Police and army disposal teams need a machine that goes to a suspected bomb in their place. The product is a wheeled bomb disposal robot with an arm and a gripping hand, driven by radio. It leaves a van by a ramp, passes house doors, crosses kerbs and rubble, and reaches into cars, past a door pillar or over a seat. It lifts a suspect object away, or changes to another tool at the target with nobody near. It must hold still when power fails, and a person beside it must be able to stop all motion at once. Teams hose it down afterwards and service it with ordinary hand tools.

The maker is a small special-vehicle firm with lathes, mills, a sheet and welding shop and assembly benches. It can buy castings, forgings, mouldings, composites, extrusions, printed parts, gears and electronics from outside.

| Need | Target or limit |
|---|---|
| Volume | 20 a year |
| Build cost | at most €150,000 each |
| Mass | at most 500 kg |
| Doorway, arm facing ahead | 800 mm clear |
| Length without arm | at most 1.5 m |
| Speed on the level | 10 km/h |
| Van ramp, hand empty | 20°, 3 m long |
| Rough ground, arm drawn in | one wheel on a 100 mm block, the rest touching |
| Payload | 25 kg, held 1.6 m from the arm's base on the level |
| Reach, hand empty | 2.2 m from the arm's base on the level |
| Objects gripped | up to 140 mm across |
| Endurance | 4 h at 700 W average, from 48 V |
| Tool interface | ISO 9409-1-80-6-M8 |
| Surroundings | −20 to 45 °C, rain, mud, hose |

---

**What the work asks**

Two demands pull apart: a long arm with 25 kg at its end, and a base that passes an 800 mm door. Tipping will therefore limit reach before strength does. The van ramp sets the drive: 420 kg × 9.81 × sin 20° is 1.41 kN, or 43 N m at each of six wheels of 185 mm radius.

**Six wheels that stay on the ground**

Four wheels on an 840 mm wheelbase leave 470 mm between the tyres, where a kerb can catch the belly. Tracks close that gap, but one thrown track strands the robot beside the bomb. Three axles at 430 and 410 mm, with 370 mm tyres, leave gaps of 60 and 40 mm and fit the length limit.

Six rigidly mounted wheels would lift off a block. Instead, the rear two on each side sit on a rocking beam (±25°), and the front pair on an axle that rocks about a lengthwise pin (±12°). The axle allows 585 × sin 12° = 122 mm between its wheels, a beam 410 × sin 25° = 173 mm. The tyres are airless natural rubber with two rows of slots as the spring, so fragments can't flatten them.

Each beam turns on a hollow 50 mm pin. If the loaded robot lands on one beam at three times its weight, 13.1 kN acts 133 mm outside the pin's shoulder: 1.74 kN m on 11.0 cm³ gives 158 MPa. Even tripled at the shoulder's sharp corner, that stays under the 550 MPa at which quenched and tempered 42CrMo4 of this size yields. The 28 mm bore passes four supply cores and two signal leads.

**A triangle while driving, a rectangle while lifting**

With both beams and the axle free, the hull stands on three points, and a sideways load could tip it. Two hydraulic plungers in the nose follow the front axle and lock it whenever their valves are off. It is free only for driving with the arm drawn in. Tilt sensors on hull, beams and axle let the controller stop any move that brings the weight within 5° of a tipping line.

**A narrow hull with its weight behind the arm**

The hull is 270 mm wide between the wheels. Folded steel would be heavier, and a cast hull needs a large pattern, so it is laser-cut 5052 plate, 4 to 20 mm thick, welded along every seam and leak tested. The turret stands near the front. Two 25 kg battery packs lie low behind it; a single 50 kg pack would need two people. They hold 4.8 kWh against the 4 × 700 W = 2.8 kWh required.

**Nine axes to get round a door pillar**

A two-stage boom for 2.2 m is still over 1.1 m long when closed, and it can't bend. Six joints can place the hand, but leave no freedom to steer an elbow past a seat. The arm therefore has turret, shoulder, two elbows and wrist, with a roll in each of the three links and one at the tool. The links are 905, 880 and 680 mm. Offsets of 180 and 140 mm let them fold side by side.

**The shoulder pushes, the other joints turn**

The shoulder carries the most, an estimated 1.9 kN m with the arm straight, level and loaded. A reducer for that would be larger than any other in the arm. A 10 kN ball screw actuator acts on a 180 mm lever when the link is level, giving 1.8 kN m, and 2.5 kN m at its 14 kN peak. The straight, loaded pose is just over its rating, but lies beyond the tipping limit. The turret's crossed roller ring, 178 mm in pitch diameter, sees about 2 × 2 kN m / 0.178 m = 22 kN against its static 135 kN.

Seven rotary joints share one cartridge layout: hollow 160 to 1 strain wave reducer, frameless motor, spring-applied brake, two encoder rings and a servo board. Five reducer versions use only three sets of shafts, bearings and brakes, which serves the cost aim at 20 robots a year.

The load alone asks 25 × 9.81 × 1.11 = 272 N m of the second elbow; arm and hand add an estimated 150. Its drive is rated at 490. At the first elbow, with both outer links level, the load gives 489 N m and the arm about 510 more. That is over the rated 810 and under the 1147 peak, so the drive may work there for 10 s before its brake holds.

**Links cast, not laid up**

Carbon tubes would be lighter, but the firm would have to buy laminates and bond more fittings. Links and elbow housings are sand-cast A356-T6, heat treated before machining; patterns pay at 20 a year where dies don't. Cores make them hollow. At the thin end of the middle link, 98 mm outside and 88 inside, the second elbow's peak of 640 N m gives 20 MPa, or about 25 with the screw holes counted; the sand-cast alloy yields at 165. Turned 6061 rings, bonded and screwed in, join the links to roll cartridges and elbow necks.

**A slim wrist and a hand that closes on a wire**

A drive on the wrist's axis would fill the space that the tool roll needs. The 90 mm actuator lies 187 mm further back, across the fork, and drives through hardened spur gears inside one tine: 64 × 35/16 × 0.93 = 130 N m. The load needs 25 × 9.81 × 0.433 = 106 N m, and the gripper an estimated 15 more. That is only 7% under the rating, so the hand must be weighed, and lightened if it exceeds the estimate.

Two flat jaws let a round object roll out. Three fingers centre it, and their V-faced pads close on a wire. Parallelogram links keep the pads parallel. A 3200 N screw pulls a spider that turns all three cranks; nearly shut, each pad presses with 3200 × 24.2 / (3 × 90) = 287 N. At a friction of 0.5, three hold 430 N against the load's 245. Wet or muddy pads may not reach the 0.29 this load needs, and a bomb would drop: their friction must be measured, and the screw and all that it drives sized to hold twice the load. Links and fingers are laser-cut 42CrMo4, in case one finger takes the whole drive. The screw's 3.2 kN and the finger's leverage, 3 × 287 × 109 / 18 = 5.2 kN, then bend the outer pins in the palm. At 6 mm they would see 8400 × 34 / (8 × 21.2) = 1680 MPa, and 303 steel yields near 240. They are therefore 8 mm thick, for 8400 × 34 / (8 × 50.3) = 710 MPa, and of 420 steel hardened to 50 HRC, which yields above 1300. They are to be tested, and a stronger screw for wet pads means sizing them again. An electric changer on the ISO flange swaps tools.

**Power, stop and cables**

Each wheel has a bought 750 W drive with a 25 to 1 gearbox and a brake, rated 38 N m and 120 at peak. Its controller sits on a finned cover. The arm's cable runs inside every joint, with slack coils at rolls and elbows, and only the endless tool roll has a slip ring. Each control box carries a stop button, as one on the right alone would be out of reach from the left. The left one sits 62 mm further forward, as a hand that swings low past the deck would strike it in the right one's place. The two are in series: either opens the main contactor and also cuts the line that alone powers gate drives and brake coils, so all brakes fall.

**Putting it together**

Hull first: welded, tested and painted. Then come pivots, beams, axle and wheels; the turret; batteries through the stern door and electronics through the deck hatch; then rack, poles, shoulder and arm, working outward. Cartridges are built and tested on the bench. Caps over the elbows and covers on the tines open the joints for service. A beam must come off its pin to reach the controllers on its inner face.

**Check against the brief**

- Volume: met by processes without dies, apart from simple rubber moulds.
- Cost: not shown; parts and hours must be priced against the €150,000 before release. Sand castings, laser-cut plate and shared cartridge parts serve it.
- Mass: met, about 420 kg.
- Doorway: met, 700 mm over the tyres; with the turret ahead the first elbow stays inside them.
- Length: met, 1.29 m.
- Speed: met, 12 km/h.
- Ramp: met in torque, 43 N m under the 120 N m peak but over the rated 38, so for 10 s at most. The 3 m must then be climbed at over 0.3 m/s; whether the controller allows that on the slope has to be worked out. If not, the wheels need drives rated above 43 N m. Stability is to be tested.
- Block: met, 122 mm at the front axle.
- Payload: missed with wet or muddy pads, until their friction is measured and the screw sized for it. With dry pads to be tested; 1.8 m estimated.
- Empty reach: to be tested; 2.5 m estimated.
- Grip: met, 158 mm.
- Endurance: met in mild weather, 6.9 h at 700 W. Not shown at −20 °C, where the packs must still give 2.8 of their 4.8 kWh; their maker has to prove it.
- Tool interface: met. The heads of the flange's own screws reach the circle of the 50 mm centring recess, and in an 11 mm flange they would stand in it. The flange is therefore 18 mm thick: the recess is 8 mm deep, and the heads lie 1 mm under its floor. Their holes nick its wall, but 260 of its 360 degrees remain to centre a tool.
- Stop button and power failure: to be tested; each side has a button, and every driven axis has a brake.
- Weather and temperature: to be tested.
- Kerbs, rubble and the reach into a car: to be tested.
- Tool change with nobody near: not shown. The rack has two cradles and a stand, but the model has no second tool; one must be drawn and the exchange tried.
- Service: missed at the front axle's M45 nut, which lies 37 mm deep in a 68 mm bore, where a hook spanner can't grip it; a slim slotted socket must be supplied with the robot. All else is to be tried with ordinary hand tools.

Weak spots that stay open: slopes shorten the reach, to an estimated 1.2 m with 25 kg on 15°; the buyer hasn't yet said whether that will do. The middle roll, with the forearm out level to one side, needs about 425 N m against 280 rated and 484 peak; to work there for over 10 s it needs a larger cartridge. The upper roll can't hold the load with link 1 level and the rest stretched sideways; that pose lies beyond the tipping limit, and the controller must also bar it by torque. Beams and axle hang 105 mm above the floor, lower than the belly; the buyer must name the highest stone to be straddled.

The model that follows doesn't yet have the wet grip. I won't release it until it has.

design.py (build123d, millimetres) builds the pieces and their assembly, and ends with product, the parts list, where each made piece names the folder of its shop programs. Part 1 of 6:

FILE: design.py
"""Six-wheeled bomb disposal robot with a nine-axis arm and a three-fingered gripper. x runs to the rear, y to its right."""
import functools
import math
from bisect import bisect
from contextlib import contextmanager
from itertools import accumulate, pairwise
from types import SimpleNamespace as Sizes

from build123d import *


TURRET_TURN, SHOULDER_TILT, ELBOW1_BEND, ELBOW2_BEND, FORK_TURN, WRIST_BEND, TOOL_TURN, FINGER_OPEN = 20, 6, -106.5, -72, 7, -10, -26, 6

# ---- Wheels and suspension
TYRE_D, TYRE_W, RIM_D, TRACK = 370, 115, 260, 700
BEAD_D, BEAD_T = 268, 4  # the shoulder that places the tyre on its rim
TREAD_BARS, TREAD_DEPTH, TYRE_SLOTS, SLOT_ROWS, SLOT_W, SLOT_ARC = 36, 4, 12, (147, 168), 11, 19
AXLE_Z, FRONT_X, BEAM_X, BEAM_HALF = TYRE_D / 2, -435, 200, 205
DRIVE_Y, DRIVE_PCD, DRIVE_TAIL, HUB_Z, HUB_D, HUB_PCD = 220, 134, 100, 92, 120, 100
RIM_WEB, RIM_FACE, DISC_D, DISC_T, DISC_PCD, DISC_SCREWS = 10, 32, 252, 5, 230, 16
BEAM_T, BEAM_R, BEAM_CORNER, HUMP_Z, BEAM_TILT, AXLE_TILT = 58, 80, 45, 140, 25, 12
PIVOT_D, PIVOT_BORE, PIVOT_PILOT, PIVOT_PCD, PIVOT_FLANGE, PIVOT_STAND, BUSH_OD, BUSH_FLANGE = 50, 28, 36, 92, 110, 27, 55, 2.5
PIVOT_PLAY = 0.1  # the pins are d8 before plating: a bush closes by 0.05 when it is pressed in
BEAM_SEAT, AXLE_SEAT, BOSS_D, BOSS_NOSE, BACKING_T, BULKHEAD_T = 34, 110, 90, 80, 12, 20
AXLE_BOX, AXLE_WALL, AXLE_END, AXLE_WINDOW_Y = 160, 10, 15, 124
WINDOW, FIN_BASE, FIN_H, FIN_PITCH, FINS = 124, 7, 9, 13, 9
FIN_SCREWS = [(x, y) for x in (-71, 71) for y in (-28, 28)] + [(x, y) for x in (-28, 28) for y in (-70, 70)]
BEAM_COVER_SCREWS = [(-100, -62), (0, -66), (100, -62), (-100, 62), (100, 62), (-34, 122), (34, 122)]
AXLE_CAP_SCREWS, AXLE_PLUGS = [(x, y) for x in (-26, 26) for y in (-58, 58)], [Pos(-58, AXLE_BOX / 2, z) * Rot(-90, 0, 0) for z in (-28, 28)]  # the plugs close the ports for the leak test
BUFFER_D, BUFFER_H, THREAD_PAD, EYE_PAD = 30, 15, (64, 32, 10), (64, 40, 15)
CUP_D, CUP_FLOOR, CUP_H = 44, 4, 14.8  # the beam meets the cup's rim when the buffer in it has given 4 mm
# Two plungers follow the front axle and hold it locked, so that the robot stands on its whole track, except while it drives with the arm drawn in
LOCK_X, LOCK_Y, LOCK_D, LOCK_ROD, LOCK_TIP_R, LOCK_TRAVEL, LOCK_SCREWS = FRONT_X + 30, 96, 44, 25, 40, (-19, 24), [(-32, 0), (32, 0)]
REST_PAD_D, REST_PAD_T, REST_PAD_Y = 60, 4, 98
CONTROLLER, CONTROLLER_BASE, CONTROLLER_SCREWS = (64, 60, 22), (84, 60, 4), [(x, y) for x in (-37, 37) for y in (-24, 24)]
# A slanted duct under the beam's face leads from the lock nut's room to each controller: its diameter, length and slope, and where its axis leaves that room
NUT_ROOM, DUCT_D, DUCT_L, DUCT_SLOPE, DUCT_Z = 88, 18, 116, 20, 42
PIN_CORES, CORE_D = [(x, y) for x in (-4, 4) for y in (-6, 0, 6)], 4.5  # three cores for each wheel pass a pivot pin
# Tilt sensors on hull, beams and front axle
TILT_SENSOR, HULL_SENSOR_AT, BEAM_SENSOR_AT, AXLE_SENSOR_AT = (30, 34, 14), Pos(-385, 0), Pos(0, 78) * Rot(0, 0, 90), Pos(AXLE_BOX / 2 - AXLE_WALL, 0, 110) * Rot(0, -90, 0)

# ---- Hull and deck
HULL_Y, SIDE_T, PLATE_T, SHEET_T, BEND_R = 135, 10, 6, 4, 6
BELLY_Z, NOSE_Z, TRAY_Z, DECK_Z, DECK_T = 130, 314, 470, 545, 10  # the tray is 13 over a tyre at the beam's stop
NOSE_X, BULKHEAD_X, HEEL_X, STERN_X, STERN_Z = -540, FRONT_X + AXLE_BOX / 2 + PIVOT_STAND, 425, 515, 350
DECK_FRONT, DECK_REAR, DECK_Y, BAY_X, BAY_Y = -565, 460, 340, 300, 185
SPONSON_X, SPONSON_Y, SPONSON_Z = -240, 215, 378
STERN_SLOPE = math.degrees(math.atan2(STERN_X - HEEL_X, STERN_Z - BELLY_Z))
STERN_L = math.hypot(STERN_X - HEEL_X, STERN_Z - BELLY_Z)
DOOR_WAY, DOOR_T, GASKET_T, GASKET_SEAT = (206, 196), 6, 2, 1.6  # the hatch's gasket is squeezed by a fifth
SPONGE_T, DOOR_SEAT, SPACER_D = 3, 2, 10  # the door's gasket is closed-cell EPDM sponge, squeezed by a third down to a spacer round each screw
DOOR_SCREWS, DOOR_WINGS = [(x, y) for x in (-75, 75) for y in (-107, 107)], [(-118, 0), (118, 0)]
HATCH_X, HATCH_WAY = 15, (350, 320)
HATCH_SCREWS = [(x, y) for x in (-185, 185) for y in (-170, 0, 170)] + [(x, y) for x in (-62, 62) for y in (-170, 170)]
STRIP_X, STRIP_Z, STRIP_L, STRIP_H, STRIP_LAMP = -53, DECK_Z - 36, 930, 58, 428
STRIP_SCREWS = [(-455 + 910 * k / 10, y) for k in range(11) for y in (-19, 19)]
LAMP_D = 28
NOSE_LAMP_Z, NOSE_CAMERA_Z, BEZEL_Z, BEZEL_SCREWS = 420, 365, 392, [(y, z) for y in (-41, 41) for z in (-54, -18, 18, 54)]
RIB_PORTS = [(y, TRAY_Z + 34) for y in (-240, 240)]
FRONT_EYES, REAR_EYES = [(-535, y) for y in (-296, 296)], [(y, TRAY_Z + 34) for y in (-262, 262)]
SADDLE_T, SADDLE_SCREWS, RING_PAD = 16, [(-22, 3), (22, 3)], (76, 40, 15)
BUFFER_REACH = (BEAM_HALF + BEAM_R - BEAM_CORNER) * math.cos(math.radians(BEAM_TILT)) - (BEAM_R - BEAM_CORNER) * math.sin(math.radians(BEAM_TILT))
BEAM_BUFFER_Y, AXLE_BUFFERS = 183, [(FRONT_X - 40, y) for y in (-108, 108)]
# Two long packs slide in through the door, side by side, onto their sockets; a keeper holds them against buffers
BATTERY, BATTERY_X, BATTERY_Y, BATTERY_PLAY, RAIL = (620, 92, 170), -205, 55, 1, 20
BATTERY_Z, BATTERY_FRAMES, BATTERY_WALL = BELLY_Z + RAIL, (-170, BATTERY_X + BATTERY[0] - SIDE_T), BATTERY_X - 13.5
PLUG_Z, PLUG_SCREWS, PLUG_NOSE, BATTERY_BUFFER_Z, KEEPER_Z, KEEPER_SCREWS = 255, [(-27, 0), (27, 0)], (40, 24), 185, 195, [(0, -15), (0, 15)]
MOUNTS, MOUNT_H = [(x, y) for x in (-150, 150) for y in (-138, 138)], 15
TRAY_UNITS = {"Computer": ((-65, -62), (140, 130, 42)), "Radio": ((-65, 80), (140, 90, 32)), "Contactor": ((108, 92), (104, 56, 48)), "Converter": ((31, 92), (40, 66, 22))}  # place and size
POWER_AT, CABLE_SLOT = (85, -56), (90, 33)
SHUNT_AT, SHUNT, SHUNT_LUG = (-65, -50), (90, 80, 36), 6.5  # under the tray
REAR_CAMERA, CHARGE_AT, GAUGE_AT = (110, 415), (0, 20), (0, 62)
GLANDS, POLE_PORT = [(22 * k - 55, 385) for k in range(6)], 45
POWER_BOARD, POWER_HOLES = (110, 130), [(x, y) for x in (-49, 49) for y in (-59, 59)]

# ---- Rear frame, poles and tool rack
FRAME_Y, FRAME_T, BAR_X, BAR_T, BAR_Z, BAR_H = 222, 20, 622, 25, 498, 68
REAR_SCREWS, REAR_LAMP = [(-140 + 40 * k, y) for k in range(8) for y in (-19, 19)], 186
POLE_D, POLE_X, POLE_Y, SOCKET, SOCKET_H, POLE_FOOT = 32, 626, 243, 42, 84, 480
AERIAL_TOP, WHIP_TOP, MAST_X, MAST_TOP, POLE_CAMERAS = 1090, 935, 609, 1190, [(874, 180), (1165, 100)]  # each camera's height and the way it looks: ahead, and to the right
HITCH_Y, HITCH_T, HITCH_AT, NOSE_BRACKET_Y = 79, 12, (610, 430), 60
BOX_X, BOX_Y, BOX, BOX_FLANGE = 323, 253, (234, 104, 87), 12
BOX_SCREWS = [(40 * k - 100, y) for k in range(6) for y in (-58, 58)] + [(BOX[0] / 2 + 6, y) for y in (-35, 0, 35)]
BOX_WALL_SCREWS = {way: [Pos(x, way * BOX[1] / 2, 75) * Rot(-90 * way, 0, 0) for x in (-14, 39)] for way in (-1, 1)}
RACK_T, RACK_SCREWS, CRADLE_AT, CRADLE_PCD, CRADLE_H = 20, [(20, -25), (95, 25), (95, -25)], (438, 72), 126, 68
REST_AT, HANDLE_AT, HANDLE_SPAN, STAND_AT = (432, 216), (378, -302), 128, (125, -245)
REST_SCREWS, MAST_FOOT = [(-24, 0), (-4, 0)], BAR_Z + BAR_H / 2 + HITCH_T
STOP_SEATS, KEY_SEAT = {way: Pos(x, way * BOX[1] / 2, 42) * Rot(-90 * way, 0, 0) for way, x in ((-1, 0), (1, 62))}, Pos(6, BOX[1] / 2, 42) * Rot(-90, 0, 0)
BOX_WALL, PANEL_HOLE, CONTACTS_DEEP = 5, 22.5, 47  # for 22 mm panel units
RACK_LATCH, STAND_LATCH = Pos(383, -304, RACK_T / 2) * Rot(90, 0, 0), Pos(-96, -14, FRAME_T / 2) * Rot(90, 0, 0)

# ---- Arm
TURRET_X, SHOULDER_Z, LINK1, LINK2, LINK3, OFFSET1, OFFSET2 = -365, 850, 905, 880, 680, 180, 140
BASE_R, BASE_PCD, BASE_SPIGOT, TURRET_SEAT, RING_Z, TABLE_Z, BODY_TOP, BODY_R, BODY_PCD = 142, 290, 250, 546, 578, 632, 766, 118, 256
RING = Sizes(bore=115, od=240, width=28, pitch=178, roller=11.2, inner_pcd=139, outer_pcd=217)  # crossed roller bearing
CHEEK_Y, CHEEK_T, CHEEK_R, CHEEK_FOOT, CHEEK_PORT, SHOULDER_PIN, SHOULDER_BEARING = 80, 36, 52, -156, -125, 40, 68
CHEEK_SCREWS = [(x, y) for x in (-35, 35) for y in (-96, -120, -144)]
CHEEK_COVER_SCREWS = [(-44, -40), (44, -40), (-31, 31), (31, 31)]
ANCHOR_X, ANCHOR_AT, CLAMP_AT, CLAMP_X, EYE_W, ACTUATOR_PIN = 72, (116, 678), (133, 660), 100, 24, 20
PIN_WASHER, PIN_HOLE, CLIP_FREE, RING_FREE, RING_R = (16, 3), 4.5, 2.1, 0.9, 14  # ISO 7089 washer; cross hole for R-clip or split ring
ANCHOR_SCREWS, CLAMP_SCREWS = [(y, z) for y in (-36, 36) for z in (-18, 18)], (-26, 30, 52)
# The actuator's 14 kN would slip screws that only clamp: dowels take it at anchor and clamp, sleeves round two screws of each cheek
DOWEL, WRIST_DOWEL, DOWEL_SLEEVE, DOWEL_GRIP, DOWEL_PLAY = (10, 20), (6, 28), (12, 14), 0.03, 0.02
SLEEVE_PLAY, SLEEVE_ZONE = 0.05, 0.03  # the sleeves' blind holes can't be reamed together: each lies within a zone of this diameter
ANCHOR_DOWELS, CLAMP_DOWELS, CHEEK_SLEEVES = [(-36, 0), (36, 0)], (-8, 12), [CHEEK_SCREWS[0], CHEEK_SCREWS[-1]]
# The actuator's cable leaves the turret beside the lower eye, where the swing changes its length only a little: gland on the anchor's face, pocket behind it, cable eye on the gearbox
TURRET_GLAND, GLAND_POCKET, CABLE_EYE, SHIM_T = (66, -6), (56, 30, 10, (30, 63)), (42, 88, 46), 1
READER_SCREWS, MAST_STUDS, CHEEK_STUD = [(-12, -48), (12, -48)], [(-82, -45), (-82, 45)], Rot(0, 0, 155) * Pos(CHEEK_R, 0, 9) * Rot(0, 90, 0)
KNUCKLE_R, KNUCKLE, TUBE_WALL, GLUE, NECK_SCREW_Z = 50, Sizes(neck=90, neck_d=112, bore=98), 5, 0.1, 8
KNUCKLE_END, KNUCKLE_PLAY, PIN_PLAY = CHEEK_Y - 0.2, 0.05, 0.03  # the pin's two seats are bored from opposite ends, in line within 0.05; the set screw takes up the play
KNUCKLE_NOSE = 24, 1  # radius and chamfer of the collars that lie between the bearings
SHOULDER_WIDTH, CLIP_GROOVE, CLIP_T = 15, (37.5, 1.85), 1.75  # 6008 bearing and DIN 471 circlip
# Link tubes: (distance from the link's first axis, outside diameter)
TUBE1 = [(100, 118), (135, 118), (170, 121), (235, 140), (290, 164), (345, 181), (410, 190), (520, 191), (640, 189), (715, 185), (750, 182)]
TUBE2 = [(148, 154), (185, 157), (260, 163), (350, 163), (470, 150), (600, 129), (715, 107), (752, 100), (777, 98)]
TUBE3 = [(103, 98), (140, 98), (185, 100), (235, 108), (290, 122), (345, 131), (370, 132), (393, 132)]
BAND, SPIGOT_L, RING_FOOT, BORE_STOCK = 10, 30, 10, 3
# Joint cartridges, by the size of their strain wave reducer; z = 0 is the reducer's seat and the output looks up. kit: the size of its shaft, bearings, brake and encoders
BIG = Sizes(size=40, kit=40, od=175, flange=14, pcd=158, screw=6, body=140, pilot=147, depth=40, out=30, bore=46, shaft=55, out_d=118, out_pcd=88, out_screw=6, in_d=64, in_end=48,
            motor=115, stack=30, gap=87, rotor=70, coil=6.5, journal=60, bearing=(78, 10), brake=(110, 18), brake_pcd=96, tube=(40, 2), tube_bearing=(52, 7), dowel=(8, 20), skirt=170, band=182, neck=168)
MID = Sizes(size=32, kit=32, od=147, flange=11, pcd=132, screw=5, body=115, pilot=122, depth=32.5, out=25, bore=36, shaft=44, out_d=97, out_pcd=72, out_screw=5, in_d=54, in_end=40.5,
            motor=85, stack=26, gap=63, rotor=51, coil=5.5, journal=45, bearing=(58, 7), brake=(90, 16), brake_pcd=76, tube=(30, 2), tube_bearing=(42, 7), dowel=(6, 16), skirt=142, band=154, neck=142)
SMALL = Sizes(size=25, kit=25, od=115, flange=9, pcd=102, screw=4, body=90, pilot=95, depth=27.5, out=21, bore=29, shaft=35, out_d=76, out_pcd=57, out_screw=4, in_d=42, in_end=34.5,
              motor=70, stack=18, gap=51, rotor=40, coil=5, journal=35, bearing=(47, 7), brake=(84, 14), brake_pcd=66, tube=(25, 1.5), tube_bearing=(32, 4), dowel=(4, 12), skirt=117, band=132, neck=120)
# The elbows carry the arm and its load: each has the next larger reducer, in the slimmer cup type, and a wider motor on the same shaft
CUP45 = Sizes(**{**vars(BIG), **dict(size="45C", od=180, pcd=164, body=148, pilot=155, out=37, out_d=124, out_pcd=96, out_screw=8, motor=140, gap=104, skirt=177)})
CUP40 = Sizes(**{**vars(MID), **dict(size="40C", od=160, pcd=146, body=128, pilot=135, out=29, out_d=105, out_pcd=80, out_screw=6, motor=115, gap=87, skirt=157)})
ELBOW_CLOCK = 150  # an elbow's cartridge is turned so that its bus socket lies across the board from the cable notch
RATIO, FLANGE_SCREWS, MOTOR_FLANGE, WEB, NECK_SCREWS, KNUCKLE_SCREWS, BEARING_GRIP = 160, 12, 6, 10, 8, 12, 0.02
# Two dowels place and turn what sits on a reducer's output: one in a reamed hole, the other in a radial slot that is so much longer than wide; the spigot has room all round
SLOT_PLAY, SPIGOT_ROOM = 2, 0.2
NECK_PLAY = 0.12  # of a neck ring in an elbow's milled bore
GEAR_DOWEL_PLAY = 0.06  # the wrist gear is centred on its trunnion's collar, and its three dowel holes take up what their places stray
THIN_GRIP, THIN_PLAY = 0.01, 0.02  # a thin bearing, with C3 clearance, has one ring pressed lightly against a shoulder; the other slides in and is bonded
STANDOFF_H, BARREL_Z = 8, (112, 490)  # the barrel ends short of the clamp when the arm is folded
BOARD_D, BOARD_HOLE, BOARD_PCD, BOARD_T, READER_H = 84, 22, 74, 1.6, 11
PLUG_ANGLES = {"rim": 180, "hub": 90, "motor": 270, "sensor": 40}  # where a servo board's sockets lie
PLUG_R = {"rim": 36, "hub": 34, "motor": 36}  # of each Micro-Fit header's first row; the hub's opens inward, the others stand upright
PLUG_PEGS = {"rim": (3.94, 10.5, 1.02), "hub": (4.32, 5.35, 3), "motor": (3.94, 9, 1.02)}  # how far inside that row, offset to each side, and hole
POWER_SOCKETS = {"supply": (-47, 36), "computer": (-47, 12), "radio": (-47, -12), "coil": (47, 36), "left lock": (47, -40), "right lock": (47, -20)}
POWER_PLUGS = [(10 * k - 38, 57) for k in range(7)] + [(35, 57)]  # seven lamps and the stop buttons
# The arm's bus is a loom of three loose strands, which lies in coils at the joints and is gripped on both sides of each coil
STRAND_D, LOOM_D, LOOM_BEND, COIL_PITCH, GRIP_L, CLIP_REACH, CLIP_FOOT, CLIP_TOP = 2.6, 5.6, 12, 12, 8, 26, 6, 38
CLIPS = {"hub": (1, -44), "rim": (2, 116)}  # the board's screw that carries a socket's clip, and the way the clip points
FUSE_BOX = (36, 16, 12)
for s in (BIG, MID, SMALL, CUP45, CUP40):
    s.stack_top = -s.in_end - 3
    s.stack_end = s.stack_top - s.stack
    s.wall = s.stack_end - s.coil - 1.5
    s.tube_seat = s.wall + 2
    s.tail = s.wall - s.bearing[1] - 3
    s.brake_end = s.tail - s.brake[1]
# Elbow housings: z is the elbow's axis and points to the seam, the neck points to -x. Rows: (x, cap side, seam side, half width, fullness). A hood is a round drum up to a turned cap
ELBOW1_A = Sizes(drum=96, seam=90, back=-92, split=-52, step=-86, neck=112, neck_d=182, bore=BIG.neck, drive=CUP45, driven=False, way=122, screws=72, disc=56, hood=0,
                 rows=[(-112, -91, 91, 91, 2), (-85, -90, 89, 91, 2.05), (-45, -88, 87, 93, 2.3), (0, -86, 85, 94, 2.7)])
ELBOW1_B = Sizes(drum=93, seam=OFFSET1 - 91, back=-128, split=-100, step=-100, neck=110, neck_d=154, bore=MID.neck, drive=CUP45, driven=True, way=146, screws=79, disc=66, hood=86,
                 rows=[(-110, -77, 77, 77, 2), (-88, -78, 78, 78, 2.05), (-45, -86, 81, 86, 2.5), (0, -93, 83, 90, 3.2)])
ELBOW2_A = Sizes(drum=84, seam=78, back=-82, split=-42, step=-66, neck=93, neck_d=98, bore=86, drive=CUP40, driven=False, way=100, screws=57, disc=48, hood=0,
                 rows=[(-93, -49, 49, 49, 2), (-74, -51, 51, 52, 2.05), (-40, -64, 65, 68, 2.3), (0, -71, 73, 76, 2.7)])
ELBOW2_B = Sizes(drum=84, seam=OFFSET2 - 79, back=-67, split=-32, step=-64, neck=93, neck_d=98, bore=86, drive=CUP40, driven=True, way=100, screws=57, disc=26, hood=0,
                 rows=[(-93, -49, 49, 49, 2), (-73, -50, 50, 52, 2.05), (-38, -58, 54, 69, 2.4), (0, -63, 56, 76.5, 3)])
CAST_WALL, CAP_SCREW_ANGLES, CAP_LIP, CAP_STOCK = 5, (0, 65, 130, 230, 295), 11, 2
NOTCH_DEPTH, NOTCH_LAND = 16, 4  # the cable notch ends short of the cap's step, so that the cap seals on a closed face
# Wrist: the fork's z runs toward the tool, from the wrist axis
FORK_BAND_TOP = 37
FORK_TOP, FORK_Y, TINE_T, TINE_R, TINE_FLOOR, COVER_T = -240, 58, 22, 45, 8.5, 3
# Case-hardened spur gears in the right tine, from the wrist's axis to the drive's pinion
MODULE, TEETH, GEAR_Z, GEAR_T, BACKLASH = 2, (35, 34, 34, 16), TINE_FLOOR + 0.4, 12, 0.1
GEAR_YS = [0, *accumulate(-MODULE * (a + b) / 2 for a, b in zip(TEETH, TEETH[1:]))]
DRIVE_AT, IDLERS = (0, GEAR_YS[-1]), [(0, y) for y in GEAR_YS[1:-1]]
NEEDLE, STUB_D, STUB_SINK = Sizes(bore=20, race=25, od=32, width=12.5), 36, 2.5  # HK2512 on an inner ring
WRIST_DRIVE_D, WRIST_DRIVE_L, TRUNNION_D, TRUNNION_BORE, TRUNNION_PCD, TRUNNION_COLLAR, TRUNNION_END = 90, 90, 45, 20, 32, 49, GEAR_Z + 3
ROOT_R, ROOT_FOOT, WRIST_DRIVE_SCREWS = 49, 14, [(x, y) for x in (-31, 31) for y in (-18, 18)]
ROOT_SEAT, ROOT_WAY = WRIST_DRIVE_L + 0.5, 82  # behind the drive the bore is narrower than the tine, which seals it on a closed face
ROOT_SCREWS, TINE_SCREWS = [(x, y) for x in (-56, 56) for y in (-14, 14)], [(-30, -42), (30, -42), (30, 42)]  # the latter about the drive, x away from the camera
TINE_COVER_SCREWS = [(x, z) for x in (-41.5, 41.5) for z in (-228, -170, -112, -54, 0)] + [(0, 41.5)]
WRIST_R, WRIST_FLAT, WRIST_TAIL, NOSE_Z0, TOOL_SEAT, TAIL_BORE = 66, 57, -108, 71, 78, 98
CAMERA_SCREWS, CAMERA_WAY, CAMERA_EYE = [(z, y) for z in (-70, 48) for y in (-24, 24)], (-48, 0), (172, 35)
# Gripper: z from the wrist axis, x outward along a finger
ISO_D, ISO_PCD, ISO_DOWEL, ISO_RECESS, FLANGE_Z, FLANGE_SINK, NOSE_END = 100, 80, (8, 20), (50, 8), 117, 13, 119  # the tool flange is ISO 9409-1-80-6-M8; its own screws are sunk below the centring recess, which is bored to H7
COUPLING_Z, GRIPPER_Z, GRIPPER_WEB, PALM_Z, PALM_TOP, TOOL_POINT, GRIPPER_R, GRIPPER_PCD = 135, 149, 199, 223, 301, 433, 63, 112
LEAD_WAY, LEAD_HOLE, LEAD_D = (-42, 0), 7, 2.5  # a grommet seals the palm camera's lead in the web, which lies open to the weather
OUTER_PIVOT, INNER_PIVOT, FINGER_LINK, CRANK, CRANK_LEAD, FINGER_RANGE = (48, PALM_Z + 11), (30, PALM_Z + 61), 90, 28, 30, (0, 60)
FINGER_T, LINK_T, LUG_W, FINGER_PIN, PALM_PIN, CRANK_HOLE, PAD_SCREW = 10, 4, 34, 6, 8, 5.98, (-10, 56)
LINK_GAP, CORE_T, FINGER_CORE = FINGER_T + 0.4, 17, [(-18.5, 30), (-1.5, 30), (-1.5, 78), (-10, 96), (-18.5, 96)]
ROLLER_D, SPIDER_SLOT, SPIDER_ROOT, SPIDER_FILLET, SPIDER_HALF, SPIDER_WEB = 10, 10.2, 14.5, 1, 10.5, 6.5  # a roller on each crank pin runs in the spider's slot

# Cap screws are class 12.9 and countersunk screws 10.9, both zinc flake coated; button heads are A2-70. All go in with thread locker.
# Screw heads: diameter and key size, by thread
CAP_HEADS = {3: (5.5, 2.5), 4: (7, 3), 5: (8.5, 4), 6: (10, 5), 8: (13, 6), 10: (16, 8)}
BUTTON_HEADS = {3: (5.7, 2), 4: (7.6, 2.5), 5: (9.5, 3), 6: (10.5, 4), 8: (14, 5)}
CLEAR = {3: 3.4, 4: 4.5, 5: 5.5, 6: 6.6, 8: 9, 10: 11}
PITCH = {3: 0.5, 4: 0.7, 5: 0.8, 6: 1, 8: 1.25, 10: 1.5, 22: 1.5}
UP, DOWN = (Align.CENTER, Align.CENTER, Align.MIN), (Align.CENTER, Align.CENTER, Align.MAX)
FLIP = Rot(180, 0, 0)


# ======== Sketching and drilling ========

def polar(r, angle):
    return r * math.cos(math.radians(angle)), r * math.sin(math.radians(angle))


def circle_of(pcd, count, start=0):
    return [polar(pcd / 2, start + 360 * k / count) for k in range(count)]


def unit_screws(at, length):
    return [(at[0], at[1] - length / 2 - 6), (at[0], at[1] + length / 2 + 6)]


BODY_SCREWS, PALM_SCREWS = circle_of(BODY_PCD, 8, 22.5), [polar(GRIPPER_PCD / 2, a + b) for a in (60, 180, 300) for b in (-18, 18)]
PIVOT_SCREWS, ISO_SCREWS, PLATE_SCREWS = circle_of(PIVOT_PCD, 8, 22.5), circle_of(ISO_PCD, 6), circle_of(GRIPPER_PCD, 6, 30)
SENSOR_SCREWS = unit_screws((0, 0), TILT_SENSOR[1])
TRUNNION_SCREWS, TRUNNION_DOWELS = circle_of(TRUNNION_PCD, 3), circle_of(TRUNNION_PCD, 3, 60)
CRADLE_STUDS = [Rot(0, 0, angle) * Pos(CRADLE_PCD / 2 + 7, 0, 11) * Rot(0, 90, 0) for angle in (30, 150)]
HANDLE_SEATS = [Pos(x, 0, 0) * FLIP for x in (-HANDLE_SPAN / 2, HANDLE_SPAN / 2)]


def profile(points, plane=Plane.XY):
    """A face through corner points. A third number rounds that corner or, if negative, chamfers it."""
    spots, corners = [Vector(p[0], p[1]) for p in points], []
    for k, p in enumerate(points):
        here, size = spots[k], p[2] if len(p) > 2 else 0
        back, on = (spots[k - 1] - here).normalized(), (spots[(k + 1) % len(spots)] - here).normalized()
        half = math.radians(back.get_angle(on)) / 2
        leg = size / math.tan(half) if size > 0 else -size
        middle = here + (back + on).normalized() * (size / math.sin(half) - size) if size > 0 else None
        corners.append((here + back * leg, middle, here + on * leg))
    edges = []
    for (a, middle, b), following in zip(corners, corners[1:] + corners[:1]):
        if (a - b).length > 1e-6:
            edges.append(Edge.make_three_point_arc(a, middle, b) if middle else Edge.make_line(a, b))
        if (b - following[0]).length > 1e-6:
            edges.append(Edge.make_line(b, following[0]))
    return plane * Face(Wire(edges))


def oblong(length, width, radius=0, at=(0, 0)):
    return [(at[0] + i * length / 2, at[1] + j * width / 2, radius) for i, j in ((-1, -1), (1, -1), (1, 1), (-1, 1))]


def both_sides(half):
    """An outline from its half at +x."""
    return half + [(-p[0], *p[1:]) for p in reversed(half)]


def pad(points, start, end, plane=Plane.XY, mode=Mode.ADD):
    extrude(profile(points, plane.offset(start)), amount=end - start, dir=plane.z_dir, mode=mode)


def pocket(points, start, end, plane=Plane.XY):
    pad(points, start, end, plane, Mode.SUBTRACT)


def turn(points, mode=Mode.ADD, plane=Plane.XZ):
    """Revolves (radius, height) points about the plane's upright axis."""
    revolve(profile(points, plane), Axis(plane.origin, plane.y_dir), mode=mode)


def sleeve(bore, od, start, end, edge=0, mode=Mode.ADD):
    turn([(bore / 2, start, -edge * bool(bore)), (od / 2, start, -edge), (od / 2, end, -edge), (bore / 2, end, -edge * bool(bore))], mode)


def top(z, spots=((0, 0),)):
    """Seats for holes and screws; a seat's z points out of the metal."""
    return [Pos(x, y, z) for x, y in spots]


def bottom(z, spots=((0, 0),)):
    return [Pos(x, y, z) * FLIP for x, y in spots]


def around(radius, z, count, start=0):
    return [Rot(0, 0, start + 360 * k / count) * Pos(radius, 0, z) * Rot(0, 90, 0) for k in range(count)]


def on(frame, seats):
    return [frame * seat for seat in seats]


def drill(seats, d, depth):
    with Locations(*seats):
        Cylinder(d / 2, depth, align=DOWN, mode=Mode.SUBTRACT)


def counterbore(seats, m, depth, sink):
    drill(seats, CLEAR[m], depth)
    drill(seats, CAP_HEADS[m][0] + 1.5, sink)


def countersink(seats, m, depth, proud=0):
    """For an ISO 10642 head, flush with the seat; proud: how far a cast face may stand over it."""
    r, head = CLEAR[m] / 2, 1.12 * m
    with Locations(*seats):
        add(Solid.revolve(profile([(0, -depth), (r, -depth), (r, r - head), (head + proud, proud), (0, proud)], Plane.XZ), 360, Axis.Z), mode=Mode.SUBTRACT)


def boss(seats, d, height):
    with Locations(*seats):
        Cylinder(d / 2, height, align=UP)


def tapped(seats, m, depth):
    """The threads of a bought piece, for product."""
    return [{"male": False, "d": m, "pitch": PITCH[m], "from": list(at.position), "to": list((at * Pos(0, 0, -depth)).position)} for at in seats]


def stud(seat, m, length):
    return [{**tapped([seat], m, length)[0], "male": True}]


def fold(plane, start, end, leg):
    """A flange bent up from a sheet: the bend begins at the plane's origin, on the sheet's underside, and runs along its normal."""
    outer = BEND_R + SHEET_T
    pad([(0, 0), (outer, 0, outer), (outer, leg), (BEND_R, leg), (BEND_R, SHEET_T, BEND_R), (0, SHEET_T)], start, end, plane)


def section(x, y0, y1, half, fullness, lean):
    """A rounded outline across x, from y0 to y1 along z and half to each side; both halves lean in from the parting for draft."""
    mid, wide, edges = (y0 + y1) / 2, (y1 - y0) / 2, []
    for high in (half, -half):
        turns = [k * math.pi / 400 for k in range(401)]
        rise = [abs(math.sin(t)) ** (2 / fullness) if 0 < k < 400 else 0 for k, t in enumerate(turns)]
        inward = min(lean * half, 0.6 * wide)
        fine = [Vector(x, high * r, mid + (wide - inward * r) * math.copysign(abs(math.cos(t)) ** (2 / fullness), math.cos(t))) for t, r in zip(turns, rise)]
        run = [0, *accumulate((b - a).length for a, b in zip(fine, fine[1:]))]
        spots = [(bisect(run, along := run[-1] * k / 12) - 1, along) for k in range(1, 12)]
        points = [fine[0], *(fine[i] + (fine[i + 1] - fine[i]) * ((along - run[i]) / (run[i + 1] - run[i])) for i, along in spots), fine[-1]]
        ways = [Vector(0, way * high, -inward).normalized() * (run[-1] / 12) for way in (1, -1)]
        edges.append(Edge.make_spline(points, ways, parameters=list(range(13)), scale=False))
    return Wire(edges)


def elbow_skin(e, wall=0.0):
    """The head of an elbow: a round neck that fills out into a barrel with a domed end. With wall, the room inside."""
    rows = []
    for a, b in zip(e.rows, e.rows[1:]):
        rows += [tuple(u + (v - u) * k / 2 for u, v in zip(a, b)) for k in range(2)]
    _, cap, seam, radius, fullness = e.rows[-1]
    rows = [(x, y0 + wall, y1 - wall, half - wall, n) for x, y0, y1, half, n in rows]
    for angle in (0, 12, 24, 36, 48, 58, 67, 75, 81, 86):
        x, half = polar(radius - wall, 90 - angle)
        shrink = math.cos(math.radians(angle)) ** (2 / 3.4)
        rows.append((x, (cap + wall) * shrink, (seam - wall) * shrink, half, fullness))
    return Solid.make_loft([section(*row, 0.02) for row in rows])


# ======== Hull and deck: 5052 plate, MIG welded and then powder coated ========

def make_hull_side():
    with BuildPart() as side:
        pad([(NOSE_X, TRAY_Z), (NOSE_X, NOSE_Z), (BULKHEAD_X, NOSE_Z), (BULKHEAD_X, BELLY_Z), (HEEL_X, BELLY_Z), (STERN_X, STERN_Z), (STERN_X, TRAY_Z)], 0, SIDE_T)
        drill(top(SIDE_T, [(BEAM_X, AXLE_Z)]), PIVOT_PILOT, SIDE_T)
        drill(on(Pos(BEAM_X, AXLE_Z), top(SIDE_T, PIVOT_SCREWS)), CLEAR[10], SIDE_T)
    return side.part


def make_pivot_backing():  # takes the pivot's screws behind the hull side
    with BuildPart() as backing:
        pad(oblong(PIVOT_FLANGE, PIVOT_FLANGE, 6), 0, BACKING_T)
        drill(top(BACKING_T), 60, BACKING_T)
        drill(top(BACKING_T, PIVOT_SCREWS), 10, BACKING_T)
    return backing.part


def make_bulkhead():
    with BuildPart() as wall:
        pad(both_sides([(HULL_Y - SIDE_T, BELLY_Z), (HULL_Y - SIDE_T, NOSE_Z)]), 0, BULKHEAD_T)
        drill(top(BULKHEAD_T, [(0, AXLE_Z)]), PIVOT_PILOT, BULKHEAD_T)
        drill(on(Pos(0, AXLE_Z), top(BULKHEAD_T, PIVOT_SCREWS)), 10, BULKHEAD_T)
    return wall.part


def make_belly():
    with BuildPart() as belly:
        pad(oblong(HEEL_X - BULKHEAD_X, 2 * HULL_Y), 0, PLATE_T)
    return belly.part


def nose_holes(thickness, buffer, screw):
    drill(top(thickness, AXLE_BUFFERS), buffer, thickness)
    for y in (-LOCK_Y, LOCK_Y):
        drill(top(thickness, [(LOCK_X, y)]), LOCK_D + 0.5, thickness)
        drill(on(Pos(LOCK_X, y), top(thickness, LOCK_SCREWS)), screw, thickness)


def make_nose_floor():
    with BuildPart() as floor:
        pad(oblong(BULKHEAD_X - NOSE_X, 2 * HULL_Y, at=((BULKHEAD_X + NOSE_X) / 2, 0)), 0, PLATE_T)
        nose_holes(PLATE_T, CLEAR[8], CLEAR[6])
    return floor.part


def make_nose_doubler():  # carries the axle's buffers and locks from side to side
    with BuildPart() as doubler:
        pad(oblong(156, 2 * (HULL_Y - SIDE_T), 4, (FRONT_X + 12, 0)), 0, SIDE_T)
        nose_holes(SIDE_T, 8, 6)
        drill(on(HULL_SENSOR_AT, top(SIDE_T, SENSOR_SCREWS)), 4, SIDE_T)
    return doubler.part


def make_nose_wall():
    with BuildPart() as wall:
        pad(both_sides([(HULL_Y, NOSE_Z - PLATE_T), (HULL_Y, 350, 10), (SPONSON_Y, 412, 10), (SPONSON_Y, TRAY_Z)]), 0, PLATE_T)
        drill(top(PLATE_T, [(0, NOSE_LAMP_Z), (0, NOSE_CAMERA_Z)]), LAMP_D + 0.2, PLATE_T)
        drill(on(Pos(0, BEZEL_Z), top(PLATE_T, BEZEL_SCREWS)), 4, PLATE_T)
    return wall.part


def make_nose_bezel():  # a frame that guards the driving camera and its lamp
    with BuildPart() as bezel:
        pad(oblong(98, 136, 4), 0, SHEET_T)
        pocket(oblong(60, 108, 6), 0, SHEET_T)
        drill(top(SHEET_T, BEZEL_SCREWS), CLEAR[4], SHEET_T)
    return bezel.part


def make_nose_bracket():
    with BuildPart() as bracket:
        pad([(0, TRAY_Z), (-22, TRAY_Z), (-62, 365, 20), (-62, 320, 20), (0, 320)], 0, HITCH_T)
        drill(top(HITCH_T, [(-38, 344)]), 20.5, HITCH_T)
    return bracket.part


def make_stern_plate():
    with BuildPart() as plate:
        pad(oblong(2 * HULL_Y, STERN_L), 0, PLATE_T)
        pocket(oblong(*DOOR_WAY, 3), 0, PLATE_T)
        drill(top(PLATE_T, DOOR_SCREWS + DOOR_WINGS), 5, PLATE_T)
    return plate.part


def make_stern_wall():
    with BuildPart() as wall:
        pad(both_sides([(HULL_Y, STERN_Z), (HULL_Y, TRAY_Z)]), 0, PLATE_T)
        drill(top(PLATE_T, GLANDS), 12, PLATE_T)  # M12 x 1.5
        drill(top(PLATE_T, [REAR_CAMERA]), LAMP_D + 0.2, PLATE_T)  # for reversing
    return wall.part


def make_hitch_bracket():
    x = STERN_X + PLATE_T
    with BuildPart() as bracket:
        pad([(x, STERN_Z), (578, STERN_Z, 6), (580, 386), (BAR_X + 6, 412, 10), (BAR_X + 6, BAR_Z - BAR_H / 2), (BAR_X, BAR_Z - BAR_H / 2), (BAR_X, TRAY_Z + SHEET_T), (x, TRAY_Z + SHEET_T)], 0, HITCH_T)
        drill(top(HITCH_T, [HITCH_AT]), ACTUATOR_PIN + 0.5, HITCH_T)
    return bracket.part


def headed_pin(d, grip, head, groove, clip):
    """The head bears on z = 0; the DIN 6799 clip's groove lies just past the grip."""
    r, end = d / 2 - 0.02, -grip - 0.2
    turn([(0, head), (d / 2 + head * 0.9, head, -0.5), (d / 2 + head * 0.9, 0), (r, 0), (r, end), (groove / 2, end), (groove / 2, end - clip), (r, end - clip), (r, end - clip - head, -0.5), (0, end - clip - head)])


def clevis_pin(grip, free):
    """The head bears on z = 0; the thinner end takes a washer and, free beyond it, the cross hole for a clip or ring."""
    r, tip, hole = ACTUATOR_PIN / 2 - 0.02, PIN_WASHER[0] / 2 - 0.02, -grip - PIN_WASHER[1] - free
    turn([(0, 4), (14, 4, -0.5), (14, 0), (r, 0), (r, -grip, -0.5), (tip, -grip), (tip, hole - 7, -1), (0, hole - 7)])
    drill(around(tip, hole, 1), PIN_HOLE, 2 * tip)


def make_hitch_pin():
    with BuildPart() as pin:
        clevis_pin(2 * (HITCH_Y + HITCH_T), CLIP_FREE)
    return pin.part


def beam_buffers(way):
    return [(BEAM_X + x, way * BEAM_BUFFER_Y) for x in (-BUFFER_REACH, BUFFER_REACH)]


def make_sponson_right(hand=1):
    length, outer = DECK_REAR - SHEET_T, BEND_R + SHEET_T
    with BuildPart() as sponson:
        pad([(SPONSON_X, HULL_Y), (length, HULL_Y), (length, SPONSON_Y - outer), (SPONSON_X, SPONSON_Y - outer)], 0, SHEET_T)
        fold(Plane((0, SPONSON_Y - outer, 0), (0, 1, 0), (1, 0, 0)), SPONSON_X, length, TRAY_Z - SPONSON_Z)
        drill(top(SHEET_T, beam_buffers(1)), CLEAR[8], SHEET_T)
        if hand < 0:
            mirror(about=Plane.XZ, mode=Mode.REPLACE)
    return sponson.part


def make_sponson_left():
    return make_sponson_right(-1)

def make_sponson_end():
    with BuildPart() as end:
        pad([(HULL_Y, SPONSON_Z), (SPONSON_Y, SPONSON_Z, BEND_R + SHEET_T), (SPONSON_Y, TRAY_Z), (HULL_Y, TRAY_Z)], 0, SHEET_T)
    return end.part


def strip_frame(way):
    """On the outer face of the tray's side wall, z outward."""
    return Pos(STRIP_X, way * DECK_Y, STRIP_Z) * Rot(0, 0, 90 + 90 * way) * Rot(90, 0, 0)


def make_deck_tray():
    outer, leg = BEND_R + SHEET_T, DECK_Z - DECK_T - TRAY_Z
    front, rear, side = DECK_FRONT + outer, DECK_REAR - outer, DECK_Y - outer
    with BuildPart() as tray:
        pad([(front, -side), (rear, -side), (rear, side), (front, side)], 0, SHEET_T)
        for end, half in ((DECK_REAR, BAY_Y), (STERN_X + PLATE_T, HULL_Y)):
            pad([(rear, -half), (end, -half), (end, half), (rear, half)], 0, SHEET_T)
        pocket(oblong(780, 240, 20, (-110, 0)), 0, SHEET_T)  # open to the hull
        fold(Plane((front, 0, 0), (-1, 0, 0), (0, 1, 0)), -side, side, leg)
        for way in (-1, 1):
            fold(Plane((0, way * side, 0), (0, way, 0), (way, 0, 0)), *sorted((way * front, way * rear)), leg)
            fold(Plane((rear, 0, 0), (1, 0, 0), (0, -1, 0)), *sorted((way * (BAY_Y + SHEET_T), way * side)), leg)
        for way in (-1, 1):
            wall = Pos(0, 0, -TRAY_Z) * strip_frame(way)
            drill(on(wall, top(0, STRIP_SCREWS)), 4, SHEET_T)
            drill(on(wall, top(0, [(-STRIP_LAMP, 0), (STRIP_LAMP, 0)])), 8.5, SHEET_T)
        drill(top(SHEET_T, [(HATCH_X + x, y) for x, y in MOUNTS]), 4, SHEET_T)
        drill(top(SHEET_T, FRONT_EYES), CLEAR[10], SHEET_T)
        for spot in REAR_EYES:
            drill(on(Pos(0, 0, -TRAY_Z) * Plane.YZ.location * Pos(*spot), top(DECK_REAR, SADDLE_SCREWS)), CLEAR[8], SHEET_T)
    return tray.part


def make_tray_corner():  # welded between two flanges, it closes the corner and its bend relief
    with BuildPart() as post:
        pad(oblong(BEND_R + SHEET_T, BEND_R + SHEET_T), 0, DECK_Z - DECK_T - TRAY_Z)
    return post.part


def make_bay_wall():
    outer = BEND_R + SHEET_T
    with BuildPart() as wall:
        pad([(DECK_REAR, -BAY_Y), (BAY_X, -BAY_Y, BEND_R), (BAY_X, BAY_Y, BEND_R), (DECK_REAR, BAY_Y), (DECK_REAR, BAY_Y + SHEET_T), (BAY_X - SHEET_T, BAY_Y + SHEET_T, outer),
             (BAY_X - SHEET_T, -BAY_Y - SHEET_T, outer), (DECK_REAR, -BAY_Y - SHEET_T)], 0, DECK_Z - DECK_T - TRAY_Z - SHEET_T)
        for way in (-1, 1):  # tabs fill the tray's bend reliefs
            pad(oblong(outer, SHEET_T, at=(DECK_REAR - outer / 2, way * (BAY_Y + SHEET_T / 2))), -SHEET_T, 0)
    return wall.part


def make_deck_rib():  # takes the turret's moment into the hull
    with BuildPart() as rib:
        pad(both_sides([(DECK_Y - BEND_R - SHEET_T, TRAY_Z + SHEET_T), (DECK_Y - BEND_R - SHEET_T, DECK_Z - DECK_T)]), 0, SIDE_T)
        drill(top(SIDE_T, RIB_PORTS), 30, SIDE_T)
    return rib.part


def box_frame(way):
    return Pos(BOX_X, way * BOX_Y, DECK_Z)


def make_deck():
    with BuildPart() as deck:
        pad([(DECK_FRONT, -DECK_Y, 3), (DECK_REAR, -DECK_Y, 3), (DECK_REAR, -BAY_Y, 3), (BAY_X, -BAY_Y, BEND_R), (BAY_X, BAY_Y, BEND_R), (DECK_REAR, BAY_Y, 3),
             (DECK_REAR, DECK_Y, 3), (DECK_FRONT, DECK_Y, 3)], -DECK_T, 0)
        pocket(oblong(*HATCH_WAY, 12, (HATCH_X, 0)), -DECK_T, 0)
        drill(on(Pos(HATCH_X, 0), top(0, HATCH_SCREWS)), 5, DECK_T)
        drill(top(0, [(TURRET_X, 0)]), BASE_SPIGOT + 0.6, DECK_T)
        drill(on(Pos(TURRET_X, 0), top(0, circle_of(BASE_PCD, 12, 15))), CLEAR[10], DECK_T)
        for way in (-1, 1):
            drill(on(Pos(BOX_X, way * BOX_Y), top(0, BOX_SCREWS)), 5, DECK_T)
            drill(top(0, [(BOX_X, way * BOX_Y)]), 30, DECK_T)
        drill(on(Pos(*STAND_AT), top(0, circle_of(64, 3))), 6, DECK_T)
    return deck.part


def make_turret_ring():
    with BuildPart() as ring:
        sleeve(BASE_SPIGOT + 2, BASE_PCD + 36, 0, 15)
        drill(top(15, circle_of(BASE_PCD, 12, 15)), 10, 15)
    return ring.part


def backing_pad(length, width, thickness, thread, spots=((0, 0),)):
    with BuildPart() as backing:
        pad(oblong(length, width, 4), 0, thickness)
        drill(top(thickness, spots), thread, thickness)
    return backing.part


def make_thread_pad():  # backs the sheet at each beam buffer
    return backing_pad(*THREAD_PAD, 8)


def make_eye_pad():  # backs the sheet at each lashing eye
    return backing_pad(*EYE_PAD, 10)


def make_ring_pad():  # backs the sheet at each lashing ring
    return backing_pad(*RING_PAD, 8, SADDLE_SCREWS)


def make_buffer_cup():
    with BuildPart() as cup:
        turn([(CLEAR[8] / 2, 0), (CUP_D / 2, 0), (CUP_D / 2, CUP_H, -0.5), (CUP_D / 2 - 4, CUP_H, -0.5), (CUP_D / 2 - 4, CUP_FLOOR), (CLEAR[8] / 2, CUP_FLOOR)])
    return cup.part


def make_battery_rail():
    with BuildPart() as rail:
        pad(oblong(BATTERY_FRAMES[1] - BATTERY_FRAMES[0] - SIDE_T, RAIL), 0, RAIL)
    return rail.part


def make_battery_frame():  # guides both packs all round
    _, width, height = BATTERY
    with BuildPart() as frame:
        pad(both_sides([(HULL_Y - SIDE_T, BELLY_Z), (HULL_Y - SIDE_T, BATTERY_Z + height + 16)]), 0, SIDE_T)
        for y in (-BATTERY_Y, BATTERY_Y):
            pocket(oblong(width + 2 * BATTERY_PLAY, height + 2 * BATTERY_PLAY, 5, (y, BATTERY_Z + height / 2)), 0, SIDE_T)
        drill(on(Pos(0, KEEPER_Z), top(SIDE_T, KEEPER_SCREWS)), 6, SIDE_T)
    return frame.part


def make_battery_wall():
    with BuildPart() as wall:
        pad(both_sides([(HULL_Y - SIDE_T, BELLY_Z), (HULL_Y - SIDE_T, PLUG_Z + 45)]), -SIDE_T, 0)
        for y in (-BATTERY_Y, BATTERY_Y):
            drill(top(0, [(y, PLUG_Z)]), 30.5, SIDE_T)
            drill(on(Pos(y, PLUG_Z), top(0, PLUG_SCREWS)), 5, SIDE_T)
            drill(top(0, [(y, BATTERY_BUFFER_Z)]), 8, SIDE_T)
    return wall.part


def make_battery_keeper():
    with BuildPart() as keeper:
        pad(oblong(170, 50, 8), 0, PLATE_T)
        drill(top(PLATE_T, KEEPER_SCREWS), CLEAR[6], PLATE_T)
    return keeper.part


def make_hatch_lid():
    with BuildPart() as lid:
        pad(oblong(HATCH_WAY[0] + 44, HATCH_WAY[1] + 44, 16), 0, PLATE_T)
        drill(top(PLATE_T, HATCH_SCREWS), CLEAR[5], PLATE_T)
        drill(top(PLATE_T, [(0, -HANDLE_SPAN / 2), (0, HANDLE_SPAN / 2)]), CLEAR[6], PLATE_T)
    return lid.part


def make_hatch_gasket():
    with BuildPart() as gasket:
        pad(oblong(HATCH_WAY[0] + 44, HATCH_WAY[1] + 44, 16), 0, GASKET_T)
        pocket(oblong(*HATCH_WAY, 12), 0, GASKET_T)
        drill(top(GASKET_T, HATCH_SCREWS), CLEAR[5], GASKET_T)
    return gasket.part


def make_battery_door():
    with BuildPart() as door:
        pad(oblong(2 * HULL_Y, STERN_L - 6, 12), 0, DOOR_T)
        drill(top(DOOR_T, DOOR_SCREWS + DOOR_WINGS), CLEAR[5], DOOR_T)
        drill(top(DOOR_T, [(-HANDLE_SPAN / 2, -45), (HANDLE_SPAN / 2, -45)]), CLEAR[6], DOOR_T)
        drill(top(DOOR_T, [CHARGE_AT]), 22.3, DOOR_T)
        drill(top(DOOR_T, [GAUGE_AT]), 8.5, DOOR_T)
    return door.part


def make_door_gasket():
    with BuildPart() as gasket:
        pad(oblong(2 * HULL_Y, STERN_L - 6, 12), 0, SPONGE_T)
        pocket(oblong(*DOOR_WAY, 3), 0, SPONGE_T)
        drill(top(SPONGE_T, DOOR_SCREWS + DOOR_WINGS), SPACER_D - 0.4, SPONGE_T)
    return gasket.part


def edge_strip(length, screws, lamp):
    pad(oblong(length, STRIP_H, 4), 0, SHEET_T)
    drill(top(SHEET_T, screws), CLEAR[4], SHEET_T)
    drill(top(SHEET_T, [(-lamp, 0), (lamp, 0)]), LAMP_D + 0.2, SHEET_T)


def make_side_strip():
    with BuildPart() as strip:
        edge_strip(STRIP_L, STRIP_SCREWS, STRIP_LAMP)
    return strip.part


def make_rear_strip():
    with BuildPart() as strip:
        edge_strip(2 * FRAME_Y - 10, REAR_SCREWS, REAR_LAMP)
    return strip.part


def make_electronics_tray():
    with BuildPart() as tray:
        pad(oblong(330, 304, 10), 0, SHEET_T)
        drill(top(SHEET_T, MOUNTS), CLEAR[4], SHEET_T)
        drill(top(SHEET_T, [spot for at, size in TRAY_UNITS.values() for spot in unit_screws(at, size[1])]), 4, SHEET_T)
        drill(top(SHEET_T, unit_screws(SHUNT_AT, SHUNT[1])), 4, SHEET_T)
        drill(on(Pos(*POWER_AT), top(SHEET_T, POWER_HOLES)), 3, SHEET_T)
        pocket(oblong(130, 24, 11, CABLE_SLOT), 0, SHEET_T)
    return tray.part


# ======== Suspension and wheels ========

def pivot_pin(seat):
    shoulder, end, rim, r = PIVOT_STAND - BUSH_FLANGE, PIVOT_STAND + seat + BUSH_FLANGE + 0.2, PIVOT_FLANGE / 2, (PIVOT_D - PIVOT_PLAY) / 2
    with BuildPart() as pin:
        turn([(PIVOT_BORE / 2, -4, -1), (PIVOT_PILOT / 2 - 0.1, -4, -0.5), (PIVOT_PILOT / 2 - 0.1, 0), (rim, 0, -0.5), (rim, 12, -1), (33, 12, 2), (33, shoulder, -0.5), (r, shoulder),
              (r, end, -0.5), (21.3, end), (21.3, end + 3.15), (22.5, end + 3.15), (22.5, end + 12, -1), (PIVOT_BORE / 2, end + 12, -1)])  # M45 x 1.5
        drill(top(12, PIVOT_SCREWS), CLEAR[10], 12)
    return pin.part


def make_pivot_pin():
    return pivot_pin(BEAM_SEAT)


def make_axle_pin():
    return pivot_pin(AXLE_SEAT)


def pivot_thread(seat):
    return [{"male": True, "d": 45, "pitch": 1.5, "from": [0, 0, PIVOT_STAND + seat + 14.7], "to": [0, 0, PIVOT_STAND + seat + 5.85]}]


def drive_seat(at, depth):
    drill(on(at, top(0)), DRIVE_TAIL + 0.1, depth)
    drill(on(at, top(0, circle_of(DRIVE_PCD, 6, 30))), 8, AXLE_END)


def on_duct(x):
    """Height of a duct's axis at this distance from the pivot."""
    return DUCT_Z - (x - NUT_ROOM) * math.tan(math.radians(DUCT_SLOPE))


def duct_seats():
    return [Pos(way * 40, 0, on_duct(40)) * Rot(0, way * (DUCT_SLOPE - 90), 0) for way in (-1, 1)]


def make_rocking_beam(ducts=True):  # cover and motor flanges each lie on a closed face
    end = BEAM_HALF + BEAM_R
    with BuildPart() as beam:
        pad(both_sides([(end, -BEAM_R, BEAM_CORNER), (end, BEAM_R, BEAM_CORNER), (118, BEAM_R, 20), (50, HUMP_Z, 20)]), 0, BEAM_T)
        pocket(both_sides([(NUT_ROOM, -54, 12), (NUT_ROOM, 66, 12), (36, 110, 12)]), BEAM_SEAT, BEAM_T)  # room for the lock nut and the tilt sensor
        drill(top(BEAM_SEAT), BUSH_OD, BEAM_SEAT)
        drill(top(BEAM_T, BEAM_COVER_SCREWS), 4, 12)
        drill(on(BEAM_SENSOR_AT, top(BEAM_SEAT, SENSOR_SCREWS)), 4, 12)
        for x in (-BEAM_HALF, BEAM_HALF):
            pocket(oblong(WINDOW, WINDOW, 30, (x, 0)), 0, BEAM_T - 20)
            drive_seat(Pos(x, 0, BEAM_T), BEAM_T - BEAM_SEAT)
            drill(on(Pos(x, 0), bottom(0, FIN_SCREWS)), 5, 14)
        if ducts:
            drill(duct_seats(), DUCT_D, DUCT_L)
    return beam.part


def make_beam_cover():
    with BuildPart() as cover:
        pad(both_sides([(150, -BEAM_R + 4), (150, BEAM_R - 4), (115, BEAM_R - 4, 20), (48, HUMP_Z - 4, 16)]), 0, COVER_T)
        drill(top(COVER_T, [(-BEAM_HALF, 0), (BEAM_HALF, 0)]), DRIVE_PCD + 18, COVER_T)
        drill(top(COVER_T, BEAM_COVER_SCREWS), CLEAR[4], COVER_T)
    return cover.part


def make_fin_cover():
    with BuildPart() as cover:
        pad(oblong(2 * BEAM_R, 2 * BEAM_R - 4, BEAM_CORNER), 0, FIN_BASE)
        for k in range(FINS):
            y = (k - (FINS - 1) / 2) * FIN_PITCH
            pad(oblong(WINDOW - 16 * (abs(y) > 45), 4, 2, (0, y)), FIN_BASE, FIN_BASE + FIN_H)
        drill(top(FIN_BASE, FIN_SCREWS), CLEAR[5], FIN_BASE)
        drill(bottom(0, CONTROLLER_SCREWS), 3, FIN_BASE - 1.2)
    return cover.part


def make_axle_box():  # square tube; z runs across the robot, x to the rear
    half, front = DRIVE_Y - AXLE_END, Pos(-AXLE_BOX / 2, 0, 0) * Rot(0, -90, 0)
    with BuildPart() as box:
        pad(oblong(AXLE_BOX, AXLE_BOX, 4), -half, half)
        pocket(oblong(AXLE_BOX - 2 * AXLE_WALL, AXLE_BOX - 2 * AXLE_WALL), -half, half)
        for z in (-AXLE_WINDOW_Y, AXLE_WINDOW_Y):
            pocket(oblong(WINDOW, WINDOW, 30, (z, 0)), -AXLE_WALL, 0, Plane(front))
            drill(on(front * Pos(z, 0), top(0, FIN_SCREWS)), 5, AXLE_WALL)
        drill([front], BOSS_NOSE + 0.2, AXLE_WALL)
        drill(on(front, top(0, AXLE_CAP_SCREWS)), 5, AXLE_WALL)
        drill(around(AXLE_BOX / 2, 0, 1), BOSS_D + 0.2, AXLE_WALL)
        drill(on(AXLE_SENSOR_AT, top(0, SENSOR_SCREWS)), 4, AXLE_WALL)
        drill(AXLE_PLUGS, 6, AXLE_WALL)
        for z in (-REST_PAD_Y, REST_PAD_Y):
            drill(on(Pos(LOCK_X - FRONT_X, 0), around(AXLE_BOX / 2, z, 1, 90)), 8, AXLE_WALL)
    return box.part


def make_axle_end():
    with BuildPart() as end:
        pad(oblong(AXLE_BOX, AXLE_BOX, 4), -AXLE_END, 0)
        drive_seat(Pos(), AXLE_END)
    return end.part
